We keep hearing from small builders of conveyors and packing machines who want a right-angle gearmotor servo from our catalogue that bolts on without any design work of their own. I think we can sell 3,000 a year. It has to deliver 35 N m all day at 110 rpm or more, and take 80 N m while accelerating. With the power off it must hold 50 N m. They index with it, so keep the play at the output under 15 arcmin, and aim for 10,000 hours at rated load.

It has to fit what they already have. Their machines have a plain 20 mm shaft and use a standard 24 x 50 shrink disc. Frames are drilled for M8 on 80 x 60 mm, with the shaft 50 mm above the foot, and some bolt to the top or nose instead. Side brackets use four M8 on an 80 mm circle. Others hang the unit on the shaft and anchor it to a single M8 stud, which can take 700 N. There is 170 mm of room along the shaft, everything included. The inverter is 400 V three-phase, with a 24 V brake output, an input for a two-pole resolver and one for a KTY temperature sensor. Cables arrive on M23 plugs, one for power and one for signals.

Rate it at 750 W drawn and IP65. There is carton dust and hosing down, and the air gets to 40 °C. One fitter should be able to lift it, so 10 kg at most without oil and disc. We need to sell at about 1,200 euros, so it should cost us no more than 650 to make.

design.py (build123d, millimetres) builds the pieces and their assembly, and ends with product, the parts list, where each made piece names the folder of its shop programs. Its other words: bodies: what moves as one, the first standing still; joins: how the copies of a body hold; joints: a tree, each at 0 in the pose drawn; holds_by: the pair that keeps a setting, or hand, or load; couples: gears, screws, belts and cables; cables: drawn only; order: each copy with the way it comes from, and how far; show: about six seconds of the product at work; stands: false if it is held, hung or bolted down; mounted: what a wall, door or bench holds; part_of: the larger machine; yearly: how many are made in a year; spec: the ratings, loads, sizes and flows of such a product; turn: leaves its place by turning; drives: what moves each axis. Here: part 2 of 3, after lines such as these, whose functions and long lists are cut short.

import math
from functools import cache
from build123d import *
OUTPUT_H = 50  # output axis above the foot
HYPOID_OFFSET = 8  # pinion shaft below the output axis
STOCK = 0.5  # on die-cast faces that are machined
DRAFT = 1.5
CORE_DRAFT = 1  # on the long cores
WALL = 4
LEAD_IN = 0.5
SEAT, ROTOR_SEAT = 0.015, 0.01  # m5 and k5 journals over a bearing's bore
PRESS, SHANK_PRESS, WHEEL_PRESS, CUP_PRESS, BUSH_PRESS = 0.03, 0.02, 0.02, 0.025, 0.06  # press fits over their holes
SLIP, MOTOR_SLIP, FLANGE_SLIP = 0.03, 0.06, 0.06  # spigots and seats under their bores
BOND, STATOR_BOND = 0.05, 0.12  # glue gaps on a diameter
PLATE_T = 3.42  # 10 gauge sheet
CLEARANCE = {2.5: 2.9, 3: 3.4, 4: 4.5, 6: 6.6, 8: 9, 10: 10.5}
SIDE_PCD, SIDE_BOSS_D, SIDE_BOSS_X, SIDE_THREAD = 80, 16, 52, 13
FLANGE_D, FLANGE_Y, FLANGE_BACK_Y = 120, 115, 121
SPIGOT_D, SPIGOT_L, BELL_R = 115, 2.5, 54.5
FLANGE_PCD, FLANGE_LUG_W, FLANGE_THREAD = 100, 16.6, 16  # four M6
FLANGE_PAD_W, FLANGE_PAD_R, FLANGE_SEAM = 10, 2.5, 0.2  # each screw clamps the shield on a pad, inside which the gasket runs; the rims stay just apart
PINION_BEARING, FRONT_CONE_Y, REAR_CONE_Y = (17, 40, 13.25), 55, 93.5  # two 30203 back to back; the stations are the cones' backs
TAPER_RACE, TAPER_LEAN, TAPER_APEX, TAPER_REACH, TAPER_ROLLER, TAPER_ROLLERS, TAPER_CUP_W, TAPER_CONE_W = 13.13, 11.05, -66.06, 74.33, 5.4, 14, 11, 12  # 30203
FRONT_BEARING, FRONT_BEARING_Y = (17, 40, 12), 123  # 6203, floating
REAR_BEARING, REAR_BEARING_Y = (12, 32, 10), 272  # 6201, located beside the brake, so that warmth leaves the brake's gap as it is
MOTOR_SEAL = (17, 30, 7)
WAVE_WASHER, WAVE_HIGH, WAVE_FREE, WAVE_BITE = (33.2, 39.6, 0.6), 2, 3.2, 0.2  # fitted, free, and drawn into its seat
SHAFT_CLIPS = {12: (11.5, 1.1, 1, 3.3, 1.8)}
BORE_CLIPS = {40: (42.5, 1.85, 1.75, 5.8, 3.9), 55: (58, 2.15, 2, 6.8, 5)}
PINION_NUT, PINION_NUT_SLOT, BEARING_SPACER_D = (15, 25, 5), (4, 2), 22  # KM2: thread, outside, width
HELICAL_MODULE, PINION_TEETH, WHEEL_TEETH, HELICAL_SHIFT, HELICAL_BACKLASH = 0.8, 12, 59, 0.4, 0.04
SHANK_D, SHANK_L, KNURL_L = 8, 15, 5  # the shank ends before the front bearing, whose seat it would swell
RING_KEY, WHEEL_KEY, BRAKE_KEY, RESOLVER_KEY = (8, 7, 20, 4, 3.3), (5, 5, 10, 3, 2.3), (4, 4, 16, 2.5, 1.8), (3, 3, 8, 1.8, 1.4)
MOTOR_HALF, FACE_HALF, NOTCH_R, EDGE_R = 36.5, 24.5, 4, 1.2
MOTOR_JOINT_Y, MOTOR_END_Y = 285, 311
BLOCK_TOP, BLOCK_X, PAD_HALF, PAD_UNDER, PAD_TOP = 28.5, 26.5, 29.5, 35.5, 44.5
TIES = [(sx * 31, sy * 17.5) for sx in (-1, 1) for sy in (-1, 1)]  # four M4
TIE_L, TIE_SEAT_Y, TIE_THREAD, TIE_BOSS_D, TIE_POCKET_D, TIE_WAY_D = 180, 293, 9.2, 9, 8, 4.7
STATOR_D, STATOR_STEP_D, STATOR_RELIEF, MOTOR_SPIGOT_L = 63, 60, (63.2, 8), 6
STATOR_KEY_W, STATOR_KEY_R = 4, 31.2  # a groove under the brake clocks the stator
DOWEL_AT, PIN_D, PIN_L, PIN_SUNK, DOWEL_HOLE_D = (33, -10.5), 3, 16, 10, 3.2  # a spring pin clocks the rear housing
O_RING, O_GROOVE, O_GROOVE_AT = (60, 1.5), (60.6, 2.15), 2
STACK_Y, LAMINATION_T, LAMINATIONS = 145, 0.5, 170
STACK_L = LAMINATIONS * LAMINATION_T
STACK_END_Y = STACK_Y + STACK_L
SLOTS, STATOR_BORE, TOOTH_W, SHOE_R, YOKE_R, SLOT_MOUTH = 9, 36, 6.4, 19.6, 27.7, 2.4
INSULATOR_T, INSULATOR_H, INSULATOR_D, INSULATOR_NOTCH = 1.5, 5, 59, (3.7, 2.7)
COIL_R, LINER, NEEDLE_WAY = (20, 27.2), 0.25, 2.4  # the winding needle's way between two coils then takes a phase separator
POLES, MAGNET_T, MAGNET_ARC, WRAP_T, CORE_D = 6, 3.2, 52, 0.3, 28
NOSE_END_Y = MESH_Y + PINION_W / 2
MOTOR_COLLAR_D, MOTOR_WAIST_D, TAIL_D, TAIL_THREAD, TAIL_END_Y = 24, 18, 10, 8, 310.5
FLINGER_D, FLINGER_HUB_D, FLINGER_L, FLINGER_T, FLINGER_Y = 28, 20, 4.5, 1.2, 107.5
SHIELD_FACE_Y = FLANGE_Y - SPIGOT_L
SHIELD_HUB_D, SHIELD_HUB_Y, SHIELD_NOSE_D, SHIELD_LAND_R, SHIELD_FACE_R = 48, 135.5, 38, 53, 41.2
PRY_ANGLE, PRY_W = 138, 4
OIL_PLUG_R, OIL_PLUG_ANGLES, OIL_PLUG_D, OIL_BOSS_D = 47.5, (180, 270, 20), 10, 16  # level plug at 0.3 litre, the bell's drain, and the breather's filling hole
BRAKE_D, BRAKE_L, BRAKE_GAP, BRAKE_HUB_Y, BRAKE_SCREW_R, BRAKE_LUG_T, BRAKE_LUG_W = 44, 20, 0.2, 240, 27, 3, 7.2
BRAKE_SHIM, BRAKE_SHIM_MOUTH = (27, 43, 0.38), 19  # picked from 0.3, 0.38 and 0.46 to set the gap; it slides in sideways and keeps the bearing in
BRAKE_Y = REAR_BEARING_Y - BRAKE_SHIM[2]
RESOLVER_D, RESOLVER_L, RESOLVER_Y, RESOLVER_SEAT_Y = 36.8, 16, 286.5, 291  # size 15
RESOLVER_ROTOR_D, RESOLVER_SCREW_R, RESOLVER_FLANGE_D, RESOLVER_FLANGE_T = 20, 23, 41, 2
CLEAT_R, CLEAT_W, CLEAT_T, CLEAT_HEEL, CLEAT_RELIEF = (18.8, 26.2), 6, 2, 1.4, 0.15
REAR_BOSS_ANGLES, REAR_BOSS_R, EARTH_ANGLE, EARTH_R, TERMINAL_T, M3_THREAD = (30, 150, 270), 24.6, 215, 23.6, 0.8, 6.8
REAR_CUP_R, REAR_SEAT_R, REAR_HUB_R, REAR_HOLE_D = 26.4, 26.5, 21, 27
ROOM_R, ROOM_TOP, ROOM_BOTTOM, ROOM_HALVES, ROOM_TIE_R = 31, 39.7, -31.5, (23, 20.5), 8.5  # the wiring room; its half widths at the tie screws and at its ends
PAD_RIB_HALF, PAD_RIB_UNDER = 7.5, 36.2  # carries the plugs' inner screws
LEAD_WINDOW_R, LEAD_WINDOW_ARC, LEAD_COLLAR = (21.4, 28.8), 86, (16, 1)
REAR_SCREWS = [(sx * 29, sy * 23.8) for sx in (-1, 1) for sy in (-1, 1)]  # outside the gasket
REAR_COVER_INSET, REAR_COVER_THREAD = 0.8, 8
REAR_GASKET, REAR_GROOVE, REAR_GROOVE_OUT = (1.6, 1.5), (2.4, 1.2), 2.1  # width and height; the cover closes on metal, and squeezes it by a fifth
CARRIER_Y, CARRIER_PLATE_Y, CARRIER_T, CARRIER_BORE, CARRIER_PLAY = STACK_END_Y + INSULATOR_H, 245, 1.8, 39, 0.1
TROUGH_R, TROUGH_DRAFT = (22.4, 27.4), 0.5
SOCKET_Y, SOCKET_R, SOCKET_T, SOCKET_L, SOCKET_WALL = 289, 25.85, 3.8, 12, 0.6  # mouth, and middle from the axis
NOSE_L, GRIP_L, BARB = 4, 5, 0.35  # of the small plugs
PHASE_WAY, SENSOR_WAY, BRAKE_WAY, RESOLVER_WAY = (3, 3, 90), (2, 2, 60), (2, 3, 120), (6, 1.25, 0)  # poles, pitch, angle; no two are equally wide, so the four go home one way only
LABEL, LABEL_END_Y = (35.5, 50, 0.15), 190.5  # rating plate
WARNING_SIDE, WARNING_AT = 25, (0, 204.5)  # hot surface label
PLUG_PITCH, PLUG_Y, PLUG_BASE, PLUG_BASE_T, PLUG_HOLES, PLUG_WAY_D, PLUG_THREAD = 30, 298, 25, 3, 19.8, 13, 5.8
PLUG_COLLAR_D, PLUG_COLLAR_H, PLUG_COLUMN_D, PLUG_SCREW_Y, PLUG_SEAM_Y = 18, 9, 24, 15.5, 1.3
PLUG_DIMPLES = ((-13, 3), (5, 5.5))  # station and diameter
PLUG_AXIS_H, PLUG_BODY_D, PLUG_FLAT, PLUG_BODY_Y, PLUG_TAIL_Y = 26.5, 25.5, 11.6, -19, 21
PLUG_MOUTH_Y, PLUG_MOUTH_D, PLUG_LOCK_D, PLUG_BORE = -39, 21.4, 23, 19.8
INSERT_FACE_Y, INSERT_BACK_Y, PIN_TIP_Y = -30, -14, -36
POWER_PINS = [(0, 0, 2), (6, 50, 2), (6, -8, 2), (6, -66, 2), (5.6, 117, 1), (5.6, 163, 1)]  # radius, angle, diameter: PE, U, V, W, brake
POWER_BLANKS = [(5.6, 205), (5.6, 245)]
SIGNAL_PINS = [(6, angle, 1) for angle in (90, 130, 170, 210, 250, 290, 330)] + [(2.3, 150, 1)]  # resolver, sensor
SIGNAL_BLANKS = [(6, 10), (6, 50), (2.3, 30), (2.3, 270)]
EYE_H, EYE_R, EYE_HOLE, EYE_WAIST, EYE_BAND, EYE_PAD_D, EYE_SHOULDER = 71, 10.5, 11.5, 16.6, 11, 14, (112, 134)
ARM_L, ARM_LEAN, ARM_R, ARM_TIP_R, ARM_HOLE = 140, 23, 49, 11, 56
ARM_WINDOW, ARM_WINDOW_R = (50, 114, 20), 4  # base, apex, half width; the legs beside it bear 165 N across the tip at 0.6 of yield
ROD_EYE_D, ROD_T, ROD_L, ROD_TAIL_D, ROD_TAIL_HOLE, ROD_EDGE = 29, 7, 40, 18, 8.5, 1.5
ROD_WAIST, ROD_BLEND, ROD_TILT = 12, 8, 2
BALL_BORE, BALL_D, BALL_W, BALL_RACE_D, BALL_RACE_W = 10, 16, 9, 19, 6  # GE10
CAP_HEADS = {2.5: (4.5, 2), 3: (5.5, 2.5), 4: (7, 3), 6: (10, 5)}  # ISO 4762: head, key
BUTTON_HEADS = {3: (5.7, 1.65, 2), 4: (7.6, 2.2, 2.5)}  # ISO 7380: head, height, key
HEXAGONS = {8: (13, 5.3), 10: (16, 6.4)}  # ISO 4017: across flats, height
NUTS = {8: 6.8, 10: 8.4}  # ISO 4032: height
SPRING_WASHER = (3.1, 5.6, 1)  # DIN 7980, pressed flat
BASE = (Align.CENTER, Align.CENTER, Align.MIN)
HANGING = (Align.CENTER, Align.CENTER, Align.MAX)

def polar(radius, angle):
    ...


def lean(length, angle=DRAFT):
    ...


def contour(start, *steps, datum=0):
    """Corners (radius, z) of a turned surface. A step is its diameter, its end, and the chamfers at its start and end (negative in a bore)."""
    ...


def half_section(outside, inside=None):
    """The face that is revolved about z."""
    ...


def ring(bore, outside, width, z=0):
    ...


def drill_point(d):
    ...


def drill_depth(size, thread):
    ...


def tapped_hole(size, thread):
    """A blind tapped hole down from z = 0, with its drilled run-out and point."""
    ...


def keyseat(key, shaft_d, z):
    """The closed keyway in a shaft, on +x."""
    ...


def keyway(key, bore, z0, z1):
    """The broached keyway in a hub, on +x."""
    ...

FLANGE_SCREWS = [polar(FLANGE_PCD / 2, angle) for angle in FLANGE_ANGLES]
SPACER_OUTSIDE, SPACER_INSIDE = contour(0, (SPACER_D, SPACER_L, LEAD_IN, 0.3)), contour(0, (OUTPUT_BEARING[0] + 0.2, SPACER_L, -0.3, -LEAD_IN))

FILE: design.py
def make_spacer():
    with BuildPart() as spacer:
        revolve(half_section(SPACER_OUTSIDE, SPACER_INSIDE), axis=Axis.Z)
    return spacer.part


# ==== Motor

SHIELD_T = FLANGE_BACK_Y - SHIELD_FACE_Y
SHIELD_WEB = SHIELD_T - WALL - 1
SHIELD_FLOOR_Z = FRONT_BEARING_Y - WAVE_HIGH - SHIELD_FACE_Y
SHIELD_HUB_Z = SHIELD_HUB_Y - SHIELD_FACE_Y
SHIELD_INSIDE = contour(0, (MOTOR_SEAL[1], MOTOR_SEAL[2], -LEAD_IN, 0), (MOTOR_SEAL[1] - 3, SHIELD_FLOOR_Z, 0, 0), (FRONT_BEARING[1] + 0.02, SHIELD_HUB_Z, 0, -LEAD_IN))
SHIELD_BACK = contour(SHIELD_T, (STATOR_D - MOTOR_SLIP, SHIELD_T + MOTOR_SPIGOT_L, 0, LEAD_IN))
SHIELD_RIM_Z = SPIGOT_L + FLANGE_SEAM
SHIELD_FRONT = contour(0, (SPIGOT_D - FLANGE_SLIP, SHIELD_RIM_Z, 0.3, 0))
OIL_PLUGS = [polar(OIL_PLUG_R, angle) for angle in OIL_PLUG_ANGLES]


@cache
def flange_shield_casting():
    """The drive-end shield as it leaves the die; z = 0 is its gasket face."""
    rim, back, spigot = FLANGE_D / 2, SHIELD_T + STOCK, SHIELD_T + MOTOR_SPIGOT_L
    with BuildPart() as casting:
        with BuildSketch(Plane.XZ):
            outside = [(SHIELD_NOSE_D / 2, 0), (SHIELD_NOSE_D / 2 + 0.5, SHIELD_WEB - 1), (SHIELD_NOSE_D / 2 + 1.5, SHIELD_WEB), (SHIELD_LAND_R - 1.5, SHIELD_WEB), (SHIELD_LAND_R - 0.5, SHIELD_WEB - 1), (SHIELD_LAND_R, -STOCK),
                       (SPIGOT_D / 2 + 0.3, -STOCK), (SPIGOT_D / 2 + 0.5, SPIGOT_L - STOCK), (rim, SPIGOT_L - STOCK), (rim - lean(SHIELD_T - SPIGOT_L), back - 1), (rim - 0.8, back),
                       (STATOR_D / 2 + 0.6, back), (STATOR_D / 2 + 0.3, spigot + STOCK), (STATOR_D / 2 - 3.6, spigot + STOCK), (STATOR_D / 2 - 4, back + 1), (STATOR_D / 2 - 5, back),
                       (SHIELD_HUB_D / 2 + 1, back), (SHIELD_HUB_D / 2 + 0.1, back + 1), (SHIELD_HUB_D / 2 - 0.4, SHIELD_HUB_Z)]
            inside = [(FRONT_BEARING[1] / 2 - 0.3, SHIELD_HUB_Z), (FRONT_BEARING[1] / 2 - 0.8, SHIELD_FLOOR_Z + STOCK), (MOTOR_SEAL[1] / 2 - 1.8, SHIELD_FLOOR_Z + STOCK),
                      (MOTOR_SEAL[1] / 2 - 2, MOTOR_SEAL[2] - STOCK), (MOTOR_SEAL[1] / 2 - 0.7, MOTOR_SEAL[2] - STOCK), (MOTOR_SEAL[1] / 2 - 0.3, 0)]
            Polygon(*outside, *inside, align=None)
        revolve(axis=Axis.Z)
        for spots, d, z in ((FLANGE_SCREWS, FLANGE_LUG_W, -STOCK), (OIL_PLUGS, OIL_BOSS_D, STOCK), (TIES, TIE_BOSS_D, SHIELD_T - drill_depth(4, TIE_THREAD) - 2)):
            with Locations(*[(*at, z) for at in spots]):
                Cone(d / 2, d / 2 + lean(SHIELD_WEB + 1 - z, 3), SHIELD_WEB + 1 - z, align=BASE)
        for spots, d in ((FLANGE_SCREWS, CLEARANCE[6] - 0.7), (OIL_PLUGS, OIL_PLUG_D - 1.7)):
            with Locations(*[(*at, -1) for at in spots]):
                Cone(d / 2 - lean(back + 2), d / 2, back + 2, align=BASE, mode=Mode.SUBTRACT)
        with BuildSketch(Plane.XY.offset(back + 1)):  # notches for a pry bar
            with PolarLocations(rim, 2, start_angle=PRY_ANGLE):
                RectangleRounded(4.6, PRY_W + 1, 1)
        extrude(amount=-back, taper=3, mode=Mode.SUBTRACT)
    return casting.part


def make_flange_shield():
    far, spigot = FLANGE_D, SHIELD_T + MOTOR_SPIGOT_L
    with BuildPart() as shield:
        add(flange_shield_casting())
        revolve(half_section(SHIELD_INSIDE), axis=Axis.Z, mode=Mode.SUBTRACT)  # seal and bearing seats
        with BuildSketch(Plane.XZ):  # turned faces and spigots
            Polygon((SHIELD_FACE_R, 0), *SHIELD_FRONT, (far, SHIELD_RIM_Z), (far, -1), (SHIELD_FACE_R, -1), align=None)
            Polygon((far, SHIELD_T), *SHIELD_BACK, (SHIELD_HUB_D / 2 + 2, spigot), (SHIELD_HUB_D / 2 + 2, spigot + 1), (far, spigot + 1), align=None)
        revolve(axis=Axis.Z, mode=Mode.SUBTRACT)
        add(ring(O_GROOVE[0], STATOR_D + 1, O_GROOVE[1], SHIELD_T + O_GROOVE_AT), mode=Mode.SUBTRACT)
        for spots, d in ((FLANGE_SCREWS, CLEARANCE[6]), (OIL_PLUGS, OIL_PLUG_D)):
            with Locations(*spots):
                Cylinder(d / 2, SHIELD_T, align=BASE, mode=Mode.SUBTRACT)
        with Locations(*[(*at, SHIELD_T) for at in TIES]):
            add(tapped_hole(4, TIE_THREAD), mode=Mode.SUBTRACT)
    return shield.part


def motor_outline():
    """The motor's section: a square with four notched corners."""
    with BuildSketch() as outline:
        Rectangle(2 * MOTOR_HALF, 2 * FACE_HALF)
        Rectangle(2 * FACE_HALF, 2 * MOTOR_HALF)
        corners = outline.vertices().sort_by_distance((0, 0, 0))
        fillet(corners[:4], NOTCH_R)
        fillet(corners[4:], EDGE_R)
    return outline.sketch


def rear_outline(top, inset=0):
    """The rear housing's section: a block to each side, and the plugs' pad above."""
    right = [(BLOCK_X, inset - MOTOR_HALF), (BLOCK_X, inset - BLOCK_TOP), (MOTOR_HALF, inset - BLOCK_TOP), (MOTOR_HALF, BLOCK_TOP - inset), (BLOCK_X, BLOCK_TOP - inset),
             (BLOCK_X, PAD_UNDER + inset), (PAD_HALF, PAD_UNDER + inset), (PAD_HALF, top)]
    with BuildSketch() as outline:
        Polygon(*[(x - inset, y) for x, y in right], *[(inset - x, y) for x, y in right[::-1]], align=None)
        fillet(outline.vertices(), EDGE_R)
    return outline.sketch


STATOR_HOUSING_L = MOTOR_JOINT_Y - FLANGE_BACK_Y
STATOR_HOUSING_INSIDE = contour(FLANGE_BACK_Y, (STATOR_D, STACK_END_Y - STATOR_RELIEF[1], -LEAD_IN, 0), (STATOR_RELIEF[0], STACK_END_Y, 0, 0), (STATOR_STEP_D, REAR_BEARING_Y - BRAKE_LUG_T - 5, 0, 0),
                                (STATOR_D, MOTOR_JOINT_Y, 0, -LEAD_IN), datum=FLANGE_BACK_Y)
DOWEL_HOLE_L = PIN_L - PIN_SUNK + 1


def stator_keyway():
    with BuildSketch() as way:
        with Locations((0, -STATOR_KEY_R)):
            RectangleRounded(STATOR_KEY_W, 2 * STATOR_KEY_W, 0.4, align=(Align.CENTER, Align.MIN))
    return way.sketch


def drilled_hole(d, deep):
    """A blind hole down from z = 0, with the drill's point."""
    with BuildPart() as hole:
        revolve(half_section([(d / 2, 0), (d / 2, -deep)], [(0, 0), (0, -deep - drill_point(d))]), axis=Axis.Z)
    return hole.part


def make_stator_housing():
    with BuildPart() as housing:
        with BuildSketch():
            add(motor_outline())
            add(stator_keyway(), mode=Mode.SUBTRACT)
            with Locations(*TIES):
                Circle(TIE_WAY_D / 2, mode=Mode.SUBTRACT)
        extrude(amount=STATOR_HOUSING_L)
        revolve(half_section(STATOR_HOUSING_INSIDE), axis=Axis.Z, mode=Mode.SUBTRACT)
        with Locations((*DOWEL_AT, STATOR_HOUSING_L)):
            add(drilled_hole(DOWEL_HOLE_D, DOWEL_HOLE_L), mode=Mode.SUBTRACT)
    return housing.part


REAR_L = MOTOR_END_Y - MOTOR_JOINT_Y
REAR_NOSE_Z = REAR_BEARING_Y - MOTOR_JOINT_Y
REAR_SEAT_Z = RESOLVER_SEAT_Y - MOTOR_JOINT_Y
TIE_SEAT_Z = TIE_SEAT_Y - MOTOR_JOINT_Y
REAR_INSIDE = contour(REAR_BEARING_Y, (REAR_BEARING[1], REAR_BEARING_Y + REAR_BEARING[2], -LEAD_IN, 0), (REAR_HOLE_D, RESOLVER_Y - 0.3, 0, 0), (RESOLVER_D + 0.04, RESOLVER_SEAT_Y, 0, -0.3), datum=MOTOR_JOINT_Y)
REAR_SPIGOT = contour(-MOTOR_SPIGOT_L, (STATOR_D - MOTOR_SLIP, 0, LEAD_IN, 0))
BRAKE_SCREWS = [polar(BRAKE_SCREW_R, angle) for angle in REAR_BOSS_ANGLES]
RESOLVER_SCREWS = [polar(RESOLVER_SCREW_R, angle) for angle in REAR_BOSS_ANGLES]
EARTH_SCREW = polar(EARTH_R, EARTH_ANGLE)
PLUG_SEATS = [Plane(origin=(side * PLUG_PITCH / 2, PAD_TOP, PLUG_Y - MOTOR_JOINT_Y), x_dir=(-1, 0, 0), z_dir=(0, 1, 0)).location for side in (-1, 1)]  # power, signal
PLUG_SCREWS = [(sx * PLUG_HOLES / 2, sy * PLUG_HOLES / 2) for sx in (-1, 1) for sy in (-1, 1)]
PLUG_WAY_L = PAD_TOP - ROOM_TOP + 2


def wiring_room(inset, ribbed=True):
    """The opening behind the resolver, between the bosses of the tie screws; a negative inset runs round it."""
    (wide, narrow), tie_y = ROOM_HALVES, TIES[-1][1]
    low, high = (narrow + inset * (wide - narrow) / (end - tie_y) for end in (-ROOM_BOTTOM, ROOM_TOP))
    right = [(low, ROOM_BOTTOM + inset), (wide, -tie_y), (wide, tie_y), (high, ROOM_TOP - inset)]
    with BuildSketch() as room:
        Circle(ROOM_R - inset)
        Rectangle(3 * ROOM_R, 2 * tie_y, mode=Mode.INTERSECT)
        Polygon(*[(x - inset, y) for x, y in right], *[(inset - x, y) for x, y in right[::-1]], align=None)
        if ribbed:
            with Locations((0, PAD_RIB_UNDER - inset)):
                Rectangle(2 * (PAD_RIB_HALF + inset), PAD_TOP, align=(Align.CENTER, Align.MIN), mode=Mode.SUBTRACT)
        with Locations(*TIES):
            Circle(ROOM_TIE_R + inset, mode=Mode.SUBTRACT)
        fillet(room.vertices(), 1.5 - min(inset, 0))
    return room.sketch


def gasket_line(aside=0):
    """The middle of the rear gasket, round the wiring room."""
    return wiring_room(-REAR_GROOVE_OUT - aside, ribbed=False).wire()


def round_the_room(wide):
    with BuildSketch() as band:
        add(Face(gasket_line(wide / 2)))
        add(Face(gasket_line(-wide / 2)), mode=Mode.SUBTRACT)
    return band.sketch


def lead_window():
    """The sockets' way through the rear housing's web."""
    inner, outer = LEAD_WINDOW_R
    with BuildPart() as window:
        with BuildSketch(Plane.XY.offset(WALL)) as sector:
            Polygon((0, 0), *[polar(2 * outer, 90 + side * LEAD_WINDOW_ARC / 2) for side in (-1, 1)], align=None)
            Circle(outer, mode=Mode.INTERSECT)
            Circle(inner, mode=Mode.SUBTRACT)
            fillet(sector.vertices(), 1.5)
        extrude(amount=WALL + STOCK - REAR_NOSE_Z, dir=(0, 0, -1), taper=CORE_DRAFT)
    return window.part


@cache
def rear_housing_casting():
    """The rear housing as it leaves the die; z = 0 is its face on the stator housing."""
    web = REAR_NOSE_Z + WALL
    with BuildPart() as casting:
        fall = lean(REAR_L + 2 * STOCK, CORE_DRAFT)
        loft([Pos(0, 0, -STOCK) * rear_outline(PAD_TOP + 0.4 + fall), Pos(0, 0, REAR_L + STOCK) * rear_outline(PAD_TOP + 0.4, fall)], ruled=True)
        with BuildSketch(Plane.XZ):  # spigot and nose
            Polygon((0, REAR_NOSE_Z - STOCK), (STATOR_D / 2 - 1, REAR_NOSE_Z - STOCK), (STATOR_D / 2 - 0.7, -MOTOR_SPIGOT_L - STOCK), (STATOR_D / 2 + 0.3, -MOTOR_SPIGOT_L), (STATOR_D / 2 + 0.6, 0), (0, 0), align=None)
        revolve(axis=Axis.Z)
        loft([Pos(0, 0, WALL) * wiring_room(fall), Pos(0, 0, REAR_L + STOCK) * wiring_room(0)], ruled=True, mode=Mode.SUBTRACT)
        with Locations((0, 0, web)):
            Cone(REAR_CUP_R - 0.4, REAR_CUP_R, WALL - web, align=BASE, mode=Mode.SUBTRACT)
            Cone(REAR_HUB_R + 0.3, REAR_HUB_R, REAR_SEAT_Z + STOCK - web, align=BASE)
        with BuildSketch(Plane.XY.offset(REAR_SEAT_Z + STOCK)):  # bosses for brake, resolver and earth screws
            with Locations(*[Rot(0, 0, angle) * Pos(REAR_BOSS_R, 0) for angle in (*REAR_BOSS_ANGLES, EARTH_ANGLE)]):
                RectangleRounded(9.4, 7, 1)
        extrude(amount=REAR_SEAT_Z + STOCK - web + 1, dir=(0, 0, -1), taper=-DRAFT)
        with BuildSketch(Plane.XZ):  # cored seats of bearing and resolver
            bearing, resolver, hole = REAR_BEARING[1] / 2, RESOLVER_D / 2, REAR_HOLE_D / 2
            shoulder, floor = REAR_INSIDE[2][1] - STOCK, REAR_INSIDE[4][1] + STOCK
            Polygon((0, REAR_NOSE_Z - STOCK), (bearing - 0.3, REAR_NOSE_Z - STOCK), (bearing - 0.7, shoulder), (hole - 0.3, shoulder), (hole - 0.5, floor), (resolver - 0.6, floor),
                    (resolver - 0.3, REAR_SEAT_Z + STOCK), (0, REAR_SEAT_Z + STOCK), align=None)
        revolve(axis=Axis.Z, mode=Mode.SUBTRACT)
        add(lead_window(), mode=Mode.SUBTRACT)
        with Locations(*[(*at, TIE_SEAT_Z + STOCK) for at in TIES]):  # pockets and holes for the tie screws
            deep, long, mouth = REAR_L - TIE_SEAT_Z, TIE_SEAT_Z + 2 * STOCK, TIE_POCKET_D / 2 - 0.2
            Cone(mouth - lean(deep, CORE_DRAFT), mouth, deep, align=BASE, mode=Mode.SUBTRACT)
            Cone(TIE_WAY_D / 2 + lean(long), TIE_WAY_D / 2, long, align=HANGING, mode=Mode.SUBTRACT)
    return casting.part


def make_rear_housing():
    far = FLANGE_D / 2
    with BuildPart() as housing:
        add(rear_housing_casting())
        revolve(half_section(REAR_INSIDE), axis=Axis.Z, mode=Mode.SUBTRACT)
        with BuildSketch(Plane.XZ):  # turned nose, spigot and joint face
            Polygon((0, REAR_NOSE_Z), (REAR_SPIGOT[0][0], REAR_NOSE_Z), *REAR_SPIGOT, (far, 0), (far, REAR_NOSE_Z - 1), (0, REAR_NOSE_Z - 1), align=None)
        revolve(axis=Axis.Z, mode=Mode.SUBTRACT)
        add(ring(O_GROOVE[0], STATOR_D + 1, O_GROOVE[1], -O_GROOVE_AT - O_GROOVE[1]), mode=Mode.SUBTRACT)
        for z, radius in ((REAR_L, far), (REAR_SEAT_Z, REAR_SEAT_R)):  # faces for the cover and the resolver
            with Locations((0, 0, z)):
                Cylinder(radius, 1, align=BASE, mode=Mode.SUBTRACT)
        with Locations((0, PAD_TOP, 0)):
            Box(2 * far, 2, 2 * far, align=(Align.CENTER, Align.MIN, Align.CENTER), mode=Mode.SUBTRACT)
        with Locations(*PLUG_SEATS):
            Cylinder(PLUG_WAY_D / 2, PLUG_WAY_L, align=HANGING, mode=Mode.SUBTRACT)
            Cylinder(LEAD_COLLAR[0] / 2, LEAD_COLLAR[1], align=HANGING, mode=Mode.SUBTRACT)
            with Locations(*PLUG_SCREWS):
                add(tapped_hole(2.5, PLUG_THREAD), mode=Mode.SUBTRACT)
        extrude(Pos(0, 0, REAR_L) * round_the_room(REAR_GROOVE[0]), amount=REAR_GROOVE[1], dir=(0, 0, -1), mode=Mode.SUBTRACT)
        with Locations(*[(*at, TIE_SEAT_Z) for at in TIES]):
            Cylinder(TIE_POCKET_D / 2, REAR_L, align=BASE, mode=Mode.SUBTRACT)
        with Locations(Pos(*DOWEL_AT) * Rot(180, 0, 0)):
            add(drilled_hole(PIN_D, PIN_SUNK), mode=Mode.SUBTRACT)
        with Locations(*[(*at, REAR_L) for at in REAR_SCREWS]):
            add(tapped_hole(3, REAR_COVER_THREAD), mode=Mode.SUBTRACT)
        with Locations(*[(*at, REAR_SEAT_Z) for at in (*RESOLVER_SCREWS, EARTH_SCREW)], *[Pos(*at, REAR_NOSE_Z) * Rot(180, 0, 0) for at in BRAKE_SCREWS]):
            add(tapped_hole(3, M3_THREAD), mode=Mode.SUBTRACT)
    return housing.part


def brake_lugs():
    with BuildSketch() as lugs:
        with Locations(*[Rot(0, 0, angle) * Pos(BRAKE_SCREW_R - 4, 0) for angle in REAR_BOSS_ANGLES]):
            SlotOverall(BRAKE_LUG_W + 8, BRAKE_LUG_W)
        with Locations(*BRAKE_SCREWS):
            Circle(CLEARANCE[3] / 2, mode=Mode.SUBTRACT)
    return lugs.sketch


def make_brake_shim():
    bore, outside, thick = BRAKE_SHIM
    with BuildPart() as shim:
        with BuildSketch():
            Circle(outside / 2)
            Circle(bore / 2, mode=Mode.SUBTRACT)
            Rectangle(BRAKE_SHIM_MOUTH, outside, align=(Align.CENTER, Align.MIN), mode=Mode.SUBTRACT)
            add(brake_lugs())
        extrude(amount=thick)
    return shim.part


def make_lead_bush():  # its collar is shut in under the plug's flange
    collar_d, collar_t = LEAD_COLLAR
    low = 1 - PLUG_WAY_L
    with BuildPart() as bush:
        revolve(half_section(contour(low, (PLUG_WAY_D - 0.1, -collar_t, 0.3, 0), (collar_d - 0.1, 0, 0, 0)), contour(low, (PLUG_WAY_D - 1.3, 0, 0, -0.3))), axis=Axis.Z)
    return bush.part


def make_rear_cover():
    with BuildPart() as cover:
        with BuildSketch():
            add(rear_outline(PAD_TOP - REAR_COVER_INSET, REAR_COVER_INSET))
            with Locations(*REAR_SCREWS):
                Circle(CLEARANCE[3] / 2, mode=Mode.SUBTRACT)
        extrude(amount=PLATE_T)
    return cover.part


def make_rear_gasket():
    with BuildPart() as gasket:
        extrude(round_the_room(REAR_GASKET[0]), amount=REAR_GASKET[1], dir=(0, 0, 1))
    return gasket.part


def slot_corners(mouth_r):
    """One stator slot, centred on +x, from a mouth that begins at mouth_r; each corner with its radius."""
    half = math.pi / SLOTS

    def on_tooth(r):
        return polar(r, math.degrees(half - math.asin(TOOTH_W / 2 / r)))

    side = [(mouth_r, SLOT_MOUTH / 2, 0.3), (SHOE_R - 0.7, SLOT_MOUTH / 2, 0.3), (*on_tooth(SHOE_R), 0.3), (*on_tooth(YOKE_R), 0.4)]
    return [*[(x, -y, r) for x, y, r in side], (YOKE_R + 0.3, 0, 8), *side[::-1]]


def stator_outline(outside):
    with BuildSketch() as slot:
        corners = slot_corners(STATOR_BORE / 2 - 2)
        Polygon(*[corner[:2] for corner in corners], align=None)
        for x, y, radius in corners:
            fillet(slot.vertices().sort_by_distance((x, y, 0))[0], radius)
    with BuildSketch() as outline:
        Circle(outside / 2)
        Circle(STATOR_BORE / 2, mode=Mode.SUBTRACT)
        with PolarLocations(0, SLOTS, start_angle=180 / SLOTS):
            add(slot.sketch, mode=Mode.SUBTRACT)
    return outline.sketch


def make_lamination():
    with BuildPart() as lamination:
        extrude(stator_outline(STATOR_D - STATOR_BOND), amount=LAMINATION_T)
    return lamination.part


def make_end_insulator():  # carries the coil heads clear of the iron
    with BuildPart() as insulator:
        extrude(stator_outline(INSULATOR_D), amount=INSULATOR_T)
        with BuildSketch(Plane.XZ):  # outer rim
            Polygon((YOKE_R + 0.4, INSULATOR_T), (INSULATOR_D / 2, INSULATOR_T), (INSULATOR_D / 2 - 0.1, INSULATOR_H), (YOKE_R + 0.5, INSULATOR_H), align=None)
        revolve(axis=Axis.Z)
        with BuildSketch(Plane.XY.offset(INSULATOR_T)):  # a post on each tooth's shoe
            with PolarLocations((STATOR_BORE / 2 + COIL_R[0]) / 2, SLOTS):
                Rectangle(1.4, TOOTH_W - 0.6)
        extrude(amount=INSULATOR_H - INSULATOR_T, taper=DRAFT)
        with Locations((-INSULATOR_D / 2, 0, INSULATOR_H)):  # for the lead carrier's key
            Box(2 * WALL, *INSULATOR_NOTCH, align=HANGING, mode=Mode.SUBTRACT)
    return insulator.part


def way_width(way):
    return way[0] * way[1] + 1


def trough_width(way):
    """Inside, at its root; the draft opens it to the width of its socket."""
    return way_width(way) + BOND - 2 * lean(SOCKET_Y - SOCKET_L - CARRIER_PLATE_Y - CARRIER_T, TROUGH_DRAFT)


def make_lead_carrier():  # z = 0 is the front of its plate
    rim, skirt, (under, top) = STATOR_STEP_D / 2 - CARRIER_PLAY, CARRIER_PLATE_Y - CARRIER_Y, TROUGH_R
    with BuildPart() as carrier:
        with BuildSketch(Plane.XZ):
            Polygon((CARRIER_BORE / 2, 0), (rim - CARRIER_T, 0), (rim - CARRIER_T + lean(skirt, CORE_DRAFT), -skirt), (rim - lean(skirt, CORE_DRAFT), -skirt), (rim, 0), (rim, CARRIER_T), (CARRIER_BORE / 2, CARRIER_T), align=None)
        revolve(axis=Axis.Z)
        with BuildSketch() as key:  # it lies in the housing's groove and in the insulator's notch
            with Locations((0, 0.4 - STATOR_KEY_R)):
                Rectangle(STATOR_KEY_W - CARRIER_PLAY, 2.8, align=(Align.CENTER, Align.MIN))
        extrude(key.sketch, amount=skirt + INSULATOR_NOTCH[1] - 0.2, dir=(0, 0, -1), taper=CORE_DRAFT)
        extrude(key.sketch, amount=CARRIER_T)
        for way in (PHASE_WAY, SENSOR_WAY):
            with BuildSketch(Plane.XY.rotated((0, 0, way[2]))):
                with Locations((under + CARRIER_T, 0)):
                    Rectangle(top + 0.3 - under - CARRIER_T, trough_width(way), align=(Align.MIN, Align.CENTER))
            extrude(amount=CARRIER_T, mode=Mode.SUBTRACT)
            with BuildSketch(Plane.XY.rotated((0, 0, way[2])).offset(CARRIER_T)):
                with Locations((under, 0)):
                    Rectangle(top - under, trough_width(way) + 2 * CARRIER_T, align=(Align.MIN, Align.CENTER))
                with Locations((under + CARRIER_T, 0)):
                    Rectangle(top - under, trough_width(way), align=(Align.MIN, Align.CENTER), mode=Mode.SUBTRACT)
            extrude(amount=SOCKET_Y - CARRIER_PLATE_Y - CARRIER_T, taper=TROUGH_DRAFT)
    return carrier.part


def coil_half_width(r):
    return r * math.tan(math.pi / SLOTS) - NEEDLE_WAY / 2 / math.cos(math.pi / SLOTS)


def make_coil():  # round the tooth on +x
    inner, long = TOOTH_W / 2 + LINER, STACK_L + 2 * INSULATOR_T
    with BuildPart() as coil:
        for r in COIL_R:
            with BuildSketch(Plane.YZ.offset(r)):
                RectangleRounded(2 * coil_half_width(r), long + 2 * (coil_half_width(r) - inner), coil_half_width(r) - inner)
        loft()
        Cylinder(YOKE_R - LINER, 2 * long, mode=Mode.INTERSECT)
        Box(STATOR_D, 2 * inner, long, mode=Mode.SUBTRACT)
    return coil.part


REAR_CLIP_Y = REAR_BEARING_Y + REAR_BEARING[2]
TAIL_NUT_Y = RESOLVER_Y + RESOLVER_L - 0.5

MOTOR_SHAFT_OUTSIDE = contour(NOSE_END_Y, (FRONT_BEARING[0] + ROTOR_SEAT, FRONT_BEARING_Y + FRONT_BEARING[2], LEAD_IN, 0), (MOTOR_COLLAR_D, STACK_Y, LEAD_IN, 0), (CORE_D, STACK_END_Y, 0.3, 0.3),
                              (MOTOR_WAIST_D, BRAKE_HUB_Y, 0, LEAD_IN), (REAR_BEARING[0] + ROTOR_SEAT, RESOLVER_Y, 0, 0.3), (TAIL_D, TAIL_NUT_Y - 0.5, 0, 0.3), (TAIL_THREAD, TAIL_END_Y, 0, 0.8), datum=NOSE_END_Y)
SHANK_HOLE_L = SHANK_L + 2
MOTOR_SHAFT_INSIDE = contour(0, (SHANK_D, SHANK_HOLE_L, -LEAD_IN, 0)) + [(0, SHANK_HOLE_L + drill_point(SHANK_D)), (0, TAIL_END_Y - NOSE_END_Y)]
MOTOR_SHAFT_GROOVES = [(*SHAFT_CLIPS[12][:2], REAR_CLIP_Y - NOSE_END_Y)]
BRAKE_KEY_AT, RESOLVER_KEY_AT = BRAKE_HUB_Y + 3 + BRAKE_KEY[2] / 2 - NOSE_END_Y, (RESOLVER_Y + TAIL_NUT_Y) / 2 - NOSE_END_Y


def make_motor_shaft():  # the magnets are bonded on its core in a comb that is clocked by the keyseats
    with BuildPart() as shaft:
        revolve(half_section(MOTOR_SHAFT_OUTSIDE, MOTOR_SHAFT_INSIDE), axis=Axis.Z)
        for d, wide, z in MOTOR_SHAFT_GROOVES:
            add(ring(d, MOTOR_COLLAR_D, wide, z), mode=Mode.SUBTRACT)
        add(keyseat(BRAKE_KEY, REAR_BEARING[0], BRAKE_KEY_AT), mode=Mode.SUBTRACT)
        add(keyseat(RESOLVER_KEY, TAIL_D, RESOLVER_KEY_AT), mode=Mode.SUBTRACT)
    return shaft.part


def make_magnet():
    with BuildPart() as magnet:
        with BuildSketch(Plane.XZ.rotated((0, 0, -MAGNET_ARC / 2))):
            Polygon(*[(CORE_D / 2 + r, z) for r, z in ((BOND / 2, 0), (MAGNET_T, 0), (MAGNET_T, STACK_L / 2), (BOND / 2, STACK_L / 2))], align=None)
        revolve(axis=Axis.Z, revolution_arc=MAGNET_ARC)
    return magnet.part


def make_magnet_wrap():
    return ring(CORE_D + 2 * MAGNET_T, CORE_D + 2 * (MAGNET_T + WRAP_T), STACK_L)


FLINGER_OUTSIDE = contour(0, (FLINGER_HUB_D, FLINGER_L - FLINGER_T, 0.3, 0), (FLINGER_D, FLINGER_L, 0, 0))
FLINGER_INSIDE = contour(0, (FRONT_BEARING[0] + ROTOR_SEAT - PRESS, FLINGER_L, 0, -0.3))


def make_oil_flinger():
    with BuildPart() as flinger:
        revolve(half_section(FLINGER_OUTSIDE, FLINGER_INSIDE), axis=Axis.Z)
    return flinger.part


def make_lifting_eye():
    middle = FLANGE_PCD / 2
    with BuildPart() as eye:
        with BuildSketch() as outline:
            SlotArc(Edge.make_three_point_arc(FLANGE_SCREWS[0], (0, middle), FLANGE_SCREWS[1]), EYE_BAND)  # its foot, under two flange screws
            with BuildLine():
                ThreePointArc(*[polar(FLANGE_D / 2, angle) for angle in (EYE_SHOULDER[0], sum(EYE_SHOULDER) / 2, EYE_SHOULDER[1])])
                Polyline(polar(FLANGE_D / 2, EYE_SHOULDER[1]), polar(middle, EYE_SHOULDER[1] + 6), polar(middle, EYE_SHOULDER[0] - 5), polar(FLANGE_D / 2, EYE_SHOULDER[0]))
            make_face()
            slant = math.degrees(math.atan((EYE_R - EYE_WAIST / 2) / (EYE_H - FLANGE_D / 2)))
            x, y = polar(EYE_R, -slant)
            foot = x - lean(EYE_H + y - middle, slant)
            Polygon((foot, middle), (x, EYE_H + y), (-x, EYE_H + y), (-foot, middle), align=None)
            with Locations((0, EYE_H)):
                Circle(EYE_R)
                Circle(EYE_HOLE / 2, mode=Mode.SUBTRACT)
            with Locations(*FLANGE_SCREWS[:2]):
                Circle(EYE_PAD_D / 2)
                Circle(CLEARANCE[6] / 2, mode=Mode.SUBTRACT)
            fillet([v for v in outline.vertices() if abs(v.X) < EYE_R and middle < v.Y < FLANGE_D / 2], 2)
        extrude(amount=PLATE_T)
    return eye.part


def make_rating_plate():
    with BuildPart() as plate:
        with BuildSketch():
            RectangleRounded(*LABEL[:2], 1.5)
        extrude(amount=LABEL[2])
    return plate.part


def make_warning_label():
    with BuildPart() as label:
        with BuildSketch() as outline:
            RegularPolygon(WARNING_SIDE / math.sqrt(3), 3, rotation=180)
            fillet(outline.vertices(), 1)
        extrude(amount=LABEL[2])
    return label.part


# ==== Torque arm and rod end


def two_circles(big, small, apart):
    """A big circle at the origin drawn out to a small one on +x."""
    angle = math.degrees(math.acos((big - small) / apart))
    (bx, by), (sx, sy) = polar(big, angle), polar(small, angle)
    with BuildSketch() as outline:
        with BuildLine():
            ThreePointArc((bx, by), (-big, 0), (bx, -by))
            Line((bx, -by), (apart + sx, -sy))
            ThreePointArc((apart + sx, -sy), (apart + small, 0), (apart + sx, sy))
            Line((apart + sx, sy), (bx, by))
        make_face()
    return outline.sketch


def make_torque_arm():
    with BuildPart() as arm:
        with BuildSketch():
            add(two_circles(ARM_R, ARM_TIP_R, ARM_L))
            Circle(ARM_HOLE / 2, mode=Mode.SUBTRACT)  # for the machine's shaft
            with PolarLocations(SIDE_PCD / 2, 4, start_angle=-ARM_LEAN):
                Circle(CLEARANCE[8] / 2, mode=Mode.SUBTRACT)
            with Locations((ARM_L, 0)):
                Circle(CLEARANCE[10] / 2, mode=Mode.SUBTRACT)
        extrude(amount=PLATE_T)
        with BuildSketch() as window:
            base, apex, half = ARM_WINDOW
            Polygon((base, -half), (apex, 0), (base, half), align=None)
            fillet(window.vertices(), ARM_WINDOW_R)
        extrude(amount=PLATE_T, mode=Mode.SUBTRACT)
    return arm.part


def rod_outline():
    with BuildSketch() as outline:
        Circle(ROD_EYE_D / 2)
        Rectangle(ROD_L, ROD_WAIST, align=(Align.MIN, Align.CENTER))
        with Locations((ROD_L, 0)):
            Circle(ROD_TAIL_D / 2)
        fillet([v for v in outline.vertices() if abs(v.Y) > 1], ROD_BLEND)
    return outline.sketch


def make_rod_end():
    with BuildPart() as link:
        extrude(rod_outline(), amount=ROD_T / 2, both=True)
        fillet(link.edges().filter_by(Plane.XY), ROD_EDGE)
        revolve(half_section(contour(-ROD_T / 2, (BALL_RACE_D - PRESS, ROD_T / 2, -0.3, -0.3))), axis=Axis.Z, mode=Mode.SUBTRACT)
        with Locations((ROD_L, 0)):
            Cylinder(ROD_TAIL_HOLE / 2, ROD_T, mode=Mode.SUBTRACT)
    return link.part


def make_ball_race():
    with BuildPart() as race:
        Cylinder(BALL_RACE_D / 2, BALL_RACE_W)
        Sphere(BALL_D / 2 + 0.03, mode=Mode.SUBTRACT)
    return race.part


def make_pivot_ball():
    with BuildPart() as ball:
        Sphere(BALL_D / 2)
        Box(BALL_D, BALL_D, BALL_W, mode=Mode.INTERSECT)
        Cylinder(BALL_BORE / 2, BALL_W, mode=Mode.SUBTRACT)
    return ball.part


# ==== Bought units: brake, resolver, sensor and plugs


def make_brake_magnet():  # z = 0 is its mounting face
    with BuildPart() as brake:
        extrude(brake_lugs(), amount=BRAKE_LUG_T, dir=(0, 0, -1))
        Cylinder(BRAKE_D / 2, BRAKE_L, align=HANGING)
        Cylinder(MOTOR_WAIST_D / 2 + 1, BRAKE_L, align=HANGING, mode=Mode.SUBTRACT)
        add(ring(BRAKE_D - 18, BRAKE_D - 8, 1.5, -BRAKE_L), mode=Mode.SUBTRACT)  # the potted coil lies between the two poles
    return brake.part


def make_brake_armature():  # hub, flat spring and armature, drawn released
    face, end, back = -BRAKE_L - BRAKE_GAP, BRAKE_HUB_Y - BRAKE_Y, REAR_BEARING_Y - BRAKE_Y
    with BuildPart() as armature:
        outside = contour(end, (MOTOR_WAIST_D + 4, face - 7, LEAD_IN, 0), (BRAKE_D - 8, face - 4, 0, 0), (BRAKE_D - 14, face - 3.5, 0, 0), (BRAKE_D - 1, face, 0, 0), (MOTOR_WAIST_D, back, 0, 0.3))
        revolve(half_section(outside, contour(end, (REAR_BEARING[0] + SLIP, back, -LEAD_IN, 0))), axis=Axis.Z)
        add(keyway(BRAKE_KEY, REAR_BEARING[0], end, back), mode=Mode.SUBTRACT)
    return armature.part


def make_resolver_stator():  # it turns under its cleats, to be aligned to the poles
    with BuildPart() as stator:
        with Locations((0, 0, RESOLVER_SEAT_Y - RESOLVER_Y)):
            Cylinder(RESOLVER_FLANGE_D / 2, RESOLVER_FLANGE_T, align=BASE)
        Cylinder(RESOLVER_D / 2, RESOLVER_L, align=BASE)
        Cylinder(RESOLVER_ROTOR_D / 2 + 0.3, RESOLVER_L, align=BASE, mode=Mode.SUBTRACT)
        with Locations((0, 0, RESOLVER_L)):  # between the coil heads
            with PolarLocations((RESOLVER_D + RESOLVER_ROTOR_D) / 4 - 1.5, 12):
                Box(6, 1.2, 4, mode=Mode.SUBTRACT)
    return stator.part


def make_resolver_rotor():
    long = TAIL_NUT_Y - RESOLVER_Y
    with BuildPart() as rotor:
        revolve(half_section(contour(0, (RESOLVER_ROTOR_D, long, 0, 0)), contour(0, (TAIL_D + 0.02, long, -0.2, 0))), axis=Axis.Z)
        add(keyway(RESOLVER_KEY, TAIL_D, 0, long), mode=Mode.SUBTRACT)
    return rotor.part


def make_resolver_cleat():  # its heel is shorter than the resolver's flange is thick, so that the toe always bears first
    toe, heel = CLEAT_R
    with BuildPart() as cleat:
        with BuildSketch(Plane.XZ):
            low, high = RESOLVER_FLANGE_T, RESOLVER_FLANGE_T + CLEAT_T
            Polygon((toe, low), (heel - CLEAT_HEEL, low), (heel - CLEAT_HEEL, CLEAT_RELIEF), (heel, CLEAT_RELIEF), (heel, high), (toe, high), align=None)
        extrude(amount=CLEAT_W / 2, both=True)
        with Locations((RESOLVER_SCREW_R, 0, 0)):
            Cylinder(CLEARANCE[3] / 2, high, align=BASE, mode=Mode.SUBTRACT)
    return cleat.part


def nose_outline(way, play):
    """Two cut corners key a small plug in its socket."""
    with BuildSketch() as outline:
        Rectangle(SOCKET_T - 2 * (SOCKET_WALL + play), way_width(way) - 2 * (SOCKET_WALL + play))
        chamfer(outline.vertices().group_by(Axis.X)[0], 0.8)
    return outline.sketch


def lead_socket(way, long=SOCKET_L):
    """Its mouth is z = 0, and its latch window is on +x; the contacts are left out"""
    with BuildPart() as socket:
        Box(SOCKET_T, way_width(way), long, align=HANGING)
        extrude(nose_outline(way, 0), amount=NOSE_L, dir=(0, 0, -1), mode=Mode.SUBTRACT)
        with Locations((SOCKET_T / 2, 0, -NOSE_L / 2)):
            Box(2 * SOCKET_WALL, 2.2, 1.4, align=HANGING, mode=Mode.SUBTRACT)
    return socket.part


def lead_plug(way):
    face = SOCKET_T / 2 - SOCKET_WALL - 0.05
    with BuildPart() as plug:
        Box(SOCKET_T, way_width(way), GRIP_L, align=BASE)
        extrude(nose_outline(way, 0.05), amount=NOSE_L - 0.2, dir=(0, 0, -1))
        with BuildSketch(Plane.XZ):  # the latch's barb
            Polygon((face, -NOSE_L / 2 - 0.05), (face, -NOSE_L / 2 - 1.3), (face + 0.05 + BARB, -NOSE_L / 2 - 0.05), align=None)
        extrude(amount=1, both=True)
    return plug.part


def make_temperature_sensor():
    with BuildPart() as sensor:
        Box(5, 2.6, 2, align=BASE)
    return sensor.part


def plug_plane(y):
    """Across a plug's barrel, z toward its mouth."""
    return Plane(origin=(0, y, PLUG_AXIS_H), x_dir=(1, 0, 0), z_dir=(0, -1, 0))


def make_plug_flange():
    with BuildPart() as flange:
        with BuildSketch():
            RectangleRounded(PLUG_BASE, PLUG_BASE, 2.5)
            with Locations(*PLUG_SCREWS):
                Circle(CLEARANCE[2.5] / 2, mode=Mode.SUBTRACT)
        extrude(amount=PLUG_BASE_T)
        revolve(half_section(contour(0, (PLUG_COLLAR_D, PLUG_COLLAR_H, 0, LEAD_IN))), axis=Axis.Z)  # the elbow swivels on this collar
        Cylinder(PLUG_WAY_D / 2 + 1, PLUG_COLLAR_H, align=BASE, mode=Mode.SUBTRACT)
        add(ring(PLUG_WAY_D + 3.6, PLUG_WAY_D + 7.8, 1.2), mode=Mode.SUBTRACT)  # groove for its O-ring
    return flange.part


def make_plug_housing():
    r, top = PLUG_BODY_D / 2, PLUG_AXIS_H + PLUG_FLAT
    with BuildPart() as housing:
        for y, d, lift in ((PLUG_BODY_Y, PLUG_BODY_D, 0), (-8, PLUG_BODY_D, 0), (2, PLUG_BODY_D - 0.3, 0.2), (11, PLUG_BODY_D - 4, 2.8), (PLUG_TAIL_Y - 2, PLUG_BODY_D - 11, 6.6), (PLUG_TAIL_Y, 9, 8.4)):
            with BuildSketch(plug_plane(y)):
                with Locations((0, lift)):
                    Circle(d / 2)
        loft()
        with Locations((0, 0, top)):  # flat on top
            Box(2 * r, 4 * PLUG_TAIL_Y, 5, align=BASE, mode=Mode.SUBTRACT)
        with Locations((0, 0, PLUG_BASE_T)):
            Cone(PLUG_COLUMN_D / 2, PLUG_COLUMN_D / 2 - 1.5, PLUG_AXIS_H - PLUG_BASE_T, align=BASE)
            with Locations(*PLUG_SCREWS):  # flutes over the screw heads
                Cylinder(3, PLUG_COLLAR_H + 2, align=BASE, mode=Mode.SUBTRACT)
        Cylinder(PLUG_COLLAR_D / 2, PLUG_COLLAR_H + 0.5, align=BASE, mode=Mode.SUBTRACT)
        Cylinder(PLUG_WAY_D / 2 + 1.5, PLUG_AXIS_H + 5, align=BASE, mode=Mode.SUBTRACT)
        with Locations(plug_plane(3)):
            Cylinder(PLUG_BORE / 2, 3 - PLUG_BODY_Y, align=BASE, mode=Mode.SUBTRACT)
        with Locations((0, PLUG_SCREW_Y, top)):  # seat of the lid's screw
            Cylinder(3, 1.5, align=HANGING, mode=Mode.SUBTRACT)
        with Locations((0, PLUG_SEAM_Y, top)):  # the lid's seam
            Box(r, 0.4, 0.3, align=HANGING, mode=Mode.SUBTRACT)
        for y, d in PLUG_DIMPLES:
            with Locations((0, y, top)):
                Cylinder(d / 2, 0.2, align=HANGING, mode=Mode.SUBTRACT)
    return housing.part


def make_plug_screw():
    with BuildPart() as screw:
        Cylinder(2.9, 1.5, align=HANGING)
        with BuildSketch():
            RegularPolygon(1.4, 6)
        extrude(amount=-1.1, mode=Mode.SUBTRACT)
    return screw.part


def make_plug_sleeve():
    long = PLUG_BODY_Y - PLUG_MOUTH_Y
    with BuildPart() as sleeve:
        revolve(half_section(contour(0, (PLUG_MOUTH_D, 2.5, 0, 0), (PLUG_LOCK_D, long - 5, 0, 0.4), (PLUG_MOUTH_D, long, 0, 0.3)), contour(0, (PLUG_BORE, long, 0, 0))), axis=Axis.Z)
        with BuildSketch():  # the M23 x 1 thread stands on four lands, for the quick lock
            Circle(PLUG_LOCK_D)
            Circle(PLUG_MOUTH_D / 2, mode=Mode.SUBTRACT)
            for angle in (35, 145):
                Rectangle(2 * PLUG_LOCK_D, 5, rotation=angle, mode=Mode.SUBTRACT)
        extrude(amount=long, mode=Mode.SUBTRACT)
    return sleeve.part


def make_plug_seal():  # the cable plug's nut squeezes it, against shaking loose
    with BuildPart() as seal:
        Torus(PLUG_MOUTH_D / 2 + 1.1, 1.1)
    return seal.part


def plug_insert(pins, blanks):
    with BuildPart() as insert:
        Cylinder(PLUG_BORE / 2 - 1.5, INSERT_BACK_Y - INSERT_FACE_Y, align=HANGING)
        for radius, angle in blanks:  # places without a pin
            with Locations(polar(radius, angle)):
                Cylinder(1.2, 2, align=BASE)
                Cylinder(0.6, 4, mode=Mode.SUBTRACT)
        for radius, angle, d in pins:
            with Locations(polar(radius, angle)):
                Cylinder(d / 2, INSERT_BACK_Y - INSERT_FACE_Y, align=HANGING, mode=Mode.SUBTRACT)
    return insert.part


def plug_pins(pins):
    with BuildPart() as contacts:
        for radius, angle, d in pins:
            with Locations((*polar(radius, angle), INSERT_FACE_Y - PIN_TIP_Y)):
                Cylinder(d / 2, INSERT_BACK_Y + 2 - PIN_TIP_Y, align=HANGING)
        chamfer(contacts.edges().group_by(Axis.Z)[-1], 0.3)
    return contacts.part


def plug_liner(ahead):
    return ring(PLUG_BORE - 3, PLUG_BORE, INSERT_BACK_Y - INSERT_FACE_Y + ahead, INSERT_FACE_Y - INSERT_BACK_Y)


def make_power_insert():
    return plug_insert(POWER_PINS, POWER_BLANKS)


def make_signal_insert():
    return plug_insert(SIGNAL_PINS, SIGNAL_BLANKS)


def make_power_pins():
    return plug_pins(POWER_PINS)


def make_signal_pins():
    return plug_pins(SIGNAL_PINS)


def make_power_liner():
    return plug_liner(INSERT_FACE_Y - PLUG_MOUTH_Y - 1)


def make_signal_liner():
    return plug_liner(2)


def make_earth_terminal():
    with BuildPart() as terminal:
        with BuildSketch():
            Circle(2.75)
            Rectangle(6, 3, align=(Align.MIN, Align.CENTER))
            Circle(1.6, mode=Mode.SUBTRACT)
        extrude(amount=TERMINAL_T)
        with Locations(Plane.YZ.offset(5) * Pos(0, 1.6)):
            Cylinder(1.6, 5, align=BASE)
    return terminal.part


# ==== Standard parts


def ball_bearing_ring(size, inner, shielded=False):
    bore, outside, width = size
    pitch, ball = (bore + outside) / 4, (outside - bore) * 0.14
    low, high = (bore / 2, bore / 2 + (outside - bore) * 0.16) if inner else (outside / 2 - (outside - bore) * 0.16, outside / 2)
    with BuildPart() as part:
        with BuildSketch(Plane.XZ) as section:
            Polygon((low, 0), (high, 0), (high, width), (low, width), align=None)
            chamfer(section.vertices().group_by(Axis.X)[0 if inner else -1], 0.3)
            with Locations((pitch, width / 2)):
                Circle(ball + (-0.1 if inner else 0.05), mode=Mode.SUBTRACT)
            if shielded:
                with Locations((low, 0.6), (low, width - 0.6)):
                    Rectangle((outside - bore) * 0.18 - 0.25, 0.4, align=(Align.MAX, Align.CENTER))
        revolve(axis=Axis.Z)
        if inner:
            with Locations((0, 0, width / 2)):
                with PolarLocations(pitch, int(math.pi * pitch / ball * 0.62)):
                    Sphere(ball)
    return part.part


def make_taper_cup():
    with BuildPart() as cup:
        Cylinder(PINION_BEARING[1] / 2, TAPER_CUP_W, align=BASE)
        fillet(cup.edges().filter_by(GeomType.CIRCLE).sort_by(Axis.Z)[0], 1)
        Cone(0.04 + lean(-TAPER_APEX, TAPER_RACE), 0.04 + lean(TAPER_CUP_W - TAPER_APEX, TAPER_RACE), TAPER_CUP_W, align=BASE, mode=Mode.SUBTRACT)
    return cup.part


def make_taper_cone():
    bore, _, width = PINION_BEARING
    taper, long = TAPER_RACE - TAPER_LEAN, 0.68 * TAPER_CONE_W
    low, high = width - 0.87 * TAPER_CONE_W, width - 0.19 * TAPER_CONE_W
    r_low, r_high = (lean(z - TAPER_APEX, TAPER_LEAN - taper) + 0.05 for z in (low, high))
    with BuildPart() as cone:
        with Locations(*[Rot(0, 0, 360 * k / TAPER_ROLLERS) * Pos(0, 0, TAPER_APEX) * Rot(0, TAPER_LEAN, 0) * Pos(0, 0, TAPER_REACH) for k in range(TAPER_ROLLERS)]):
            Cone(lean(TAPER_REACH - long / 2, taper), lean(TAPER_REACH + long / 2, taper), long)
        with BuildSketch(Plane.XZ):
            small, large = r_low + 0.12 * TAPER_ROLLER, r_high + 0.35 * TAPER_ROLLER
            Polygon((bore / 2, width - TAPER_CONE_W), (small, width - TAPER_CONE_W), (small, low), (r_low, low), (r_high, high), (large, high), (large, width), (bore / 2 + 0.6, width), (bore / 2, width - 0.6), align=None)
        revolve(axis=Axis.Z)
    return cone.part


def shaft_seal(size, dust_lip):
    """Air side on z = 0."""
    r, h, w = size[0] / 2, (size[1] - size[0]) / 2, size[2]
    case = [(0.93, 0), (1, 0.1), (1, 0.9), (0.93, 1), (0.76, 1), (0.72, 0.95), (0.72, 0.28)]
    lip = [(0.3, 0.28), (0.25, 0.42), (0.3, 0.56), (0.3, 0.76), (0.36, 0.8), (0.36, 0.88), (0.3, 0.95), (0.23, 0.95), (0, 0.72), (0.205, 0.28)] + [(0.21, 0.2), (0, 0.1), (0, 0.04)] * dust_lip + [(0.22, 0)]
    with BuildPart() as seal:
        with BuildSketch(Plane.XZ):
            Polygon(*[(r + a * h, b * w) for a, b in case], *[(r + a * w, b * w) for a, b in lip], align=None)
            with Locations((r + 0.34 * w, 0.66 * w)):
                Circle(0.07 * w)  # garter spring
        revolve(axis=Axis.Z)
    return seal.part


def shaft_circlip(size):
    groove, _, thick, lug, back = SHAFT_CLIPS[size]
    inner, gap, hole = groove / 2, 3.3, 1.7
    across = gap / 2 + hole
    with BuildPart() as clip:
        with BuildSketch():
            with Locations((0, 0.2 * back)):
                Circle(inner + 0.8 * back)
            Rectangle(gap + 4 * hole, inner + lug, align=(Align.CENTER, Align.MAX))
            Circle(inner + lug, mode=Mode.INTERSECT)
            Circle(inner, mode=Mode.SUBTRACT)
            Rectangle(gap, inner + 2 * lug, align=(Align.CENTER, Align.MAX), mode=Mode.SUBTRACT)
            with Locations(*[(side * across, -math.sqrt((inner + lug - hole) ** 2 - across**2)) for side in (-1, 1)]):
                Circle(hole / 2, mode=Mode.SUBTRACT)
        extrude(amount=thick)
    return clip.part


def bore_circlip(size):
    groove, _, thick, lug, back = BORE_CLIPS[size]
    outer, gap, hole = groove / 2, 7, 2.5
    with BuildPart() as clip:
        with BuildSketch():
            Circle(outer + 1)
            with Locations((0, -0.2 * back)):
                Circle(outer - 0.8 * back, mode=Mode.SUBTRACT)
            with Locations((0, lug - outer + 0.5)):
                Rectangle(gap + 4 * hole, lug + 1, align=(Align.CENTER, Align.MAX))
            Circle(outer, mode=Mode.INTERSECT)
            Rectangle(gap, 2 * outer, align=(Align.CENTER, Align.MAX), mode=Mode.SUBTRACT)
            with Locations(*[(side * (gap / 2 + hole), lug - outer - 0.7 * hole) for side in (-1, 1)]):
                Circle(hole / 2, mode=Mode.SUBTRACT)
        extrude(amount=thick)
    return clip.part


def parallel_key(key):
    with BuildPart() as part:
        with BuildSketch():
            SlotOverall(key[2], key[0])
        extrude(amount=key[1])
        chamfer(part.edges().group_by(Axis.Z)[0] + part.edges().group_by(Axis.Z)[-1], 0.3)
    return part.part


def make_wave_washer():
    bore, outside, thick = WAVE_WASHER
    wave = (WAVE_HIGH + WAVE_BITE - thick) / 2
    rims = [Edge.make_spline([(*polar(d / 2, 10 * k), wave + wave * math.cos(math.radians(30 * k))) for k in range(36)], periodic=True) for d in (bore, outside)]
    with BuildPart() as washer:
        extrude(Face.make_surface_from_curves(*rims), amount=thick, dir=(0, 0, 1))
    return washer.part


def make_spring_washer():
    with BuildPart() as washer:
        add(ring(*SPRING_WASHER))
        with Locations(Pos(SPRING_WASHER[1] / 2, 0, SPRING_WASHER[2] / 2) * Rot(30, 0, 0)):
            Box(SPRING_WASHER[1] / 2, 0.2, 4 * SPRING_WASHER[2], mode=Mode.SUBTRACT)
    return washer.part


def make_spring_pin():
    wall, slot = 0.6, 0.36
    with BuildPart() as pin:
        Cylinder(PIN_D / 2, PIN_L, align=HANGING)
        chamfer(pin.edges().filter_by(GeomType.CIRCLE), wall, wall / 2)
        Cylinder(PIN_D / 2 - wall, PIN_L, align=HANGING, mode=Mode.SUBTRACT)
        Box(slot, PIN_D, PIN_L, align=(Align.CENTER, Align.MAX, Align.MAX), mode=Mode.SUBTRACT)
    return pin.part


def o_ring(bore, cord):
    with BuildPart() as part:
        Torus((bore + cord) / 2, cord / 2)
    return part.part


def socket_screw(d, length, head, high, key, crown=0):
    """Its head stands on z = 0; a crown makes it a button head."""
    with BuildPart() as screw:
        with BuildSketch(Plane.XZ):
            with BuildLine():
                Polyline((0, high), (0, -length), (0.38 * d, -length), (d / 2, 0.12 * d - length), (d / 2, 0), (head / 2, 0), (head / 2, 0.15 * high if crown else high - 0.08 * d))
                if crown:
                    RadiusArc((head / 2, 0.15 * high), (0.62 * key, high), -crown)
                    Line((0.62 * key, high), (0, high))
                else:
                    Polyline((head / 2, high - 0.08 * d), (head / 2 - 0.08 * d, high), (0, high))
            make_face()
        revolve(axis=Axis.Z)
        with BuildSketch(Plane.XY.offset(high)):
            RegularPolygon(key / 2, 6, major_radius=False)
        extrude(amount=-0.55 * (high if crown else d), mode=Mode.SUBTRACT)
    return screw.part


def cap_screw(d, length):
    return socket_screw(d, length, CAP_HEADS[d][0], d, CAP_HEADS[d][1])


def button_screw(d, length):
    return socket_screw(d, length, *BUTTON_HEADS[d], crown=d)


def screw_plug(high):
    return socket_screw(OIL_PLUG_D, 8, 14, high, 5)


def make_breather():  # its sprung valve is left out
    with BuildPart() as breather:
        add(screw_plug(10))
        Cylinder(2, 8, align=HANGING, mode=Mode.SUBTRACT)
        add(ring(11, 15, 1, 2.5), mode=Mode.SUBTRACT)  # it blows off under its cap
    return breather.part


def make_pinion_nut():
    thread, outside, width = PINION_NUT
    with BuildPart() as nut:
        revolve(half_section(contour(0, (outside, width, 0.3, 1.5)), contour(0, (thread, width, 0, 0))), axis=Axis.Z)
        with PolarLocations(outside / 2, 4):
            Box(2 * PINION_NUT_SLOT[1], PINION_NUT_SLOT[0], width, align=BASE, mode=Mode.SUBTRACT)
    return nut.part


def hexagon(flats, high):
    with BuildPart() as part:
        with BuildSketch():
            RegularPolygon(flats / 2, 6, major_radius=False)
        extrude(amount=high)
        corner, bevel = flats * 0.58, flats * 0.06
        revolve(half_section([(flats / 2 - 0.01, 0), (corner, bevel), (corner, high - bevel), (flats / 2 - 0.01, high)]), axis=Axis.Z, mode=Mode.INTERSECT)
    return part.part


def hexagon_bolt(d, length):
    with BuildPart() as bolt:
        add(hexagon(*HEXAGONS[d]))
        revolve(half_section(contour(-length, (d, 0, 0.6, 0))), axis=Axis.Z)
    return bolt.part


def hexagon_nut(d):
    high = NUTS[d]
    with BuildPart() as nut:
        add(hexagon(HEXAGONS[d][0], high))
        Cylinder(d / 2, high, align=BASE, mode=Mode.SUBTRACT)
    return nut.part


# ==== Places

PIVOT_Y, PIVOT_RISE = polar(ARM_L, 90 + ARM_LEAN)  # the rod end is drawn square to the arm, where the stud's pull is least
ARM_OUT_X = SIDE_BOSS_X + PLATE_T
BALL_X = ARM_OUT_X + BALL_W / 2
PINION_H = OUTPUT_H - HYPOID_OFFSET
ROTOR_TURN = 90 / PINION_TEETH  # brings a tooth of the pinion into a gap of the wheel
COIL_TURN = 90  # the first tooth stands upright
COIL_END_Y = STACK_END_Y + INSULATOR_T + coil_half_width(sum(COIL_R) / 2) - TOOTH_W / 2 - LINER
COIL_SLOPE = 180 / SLOTS
FLIP = Rot(180, 0, 0)
GEAR_UNIT = Pos(0, 0, OUTPUT_H)
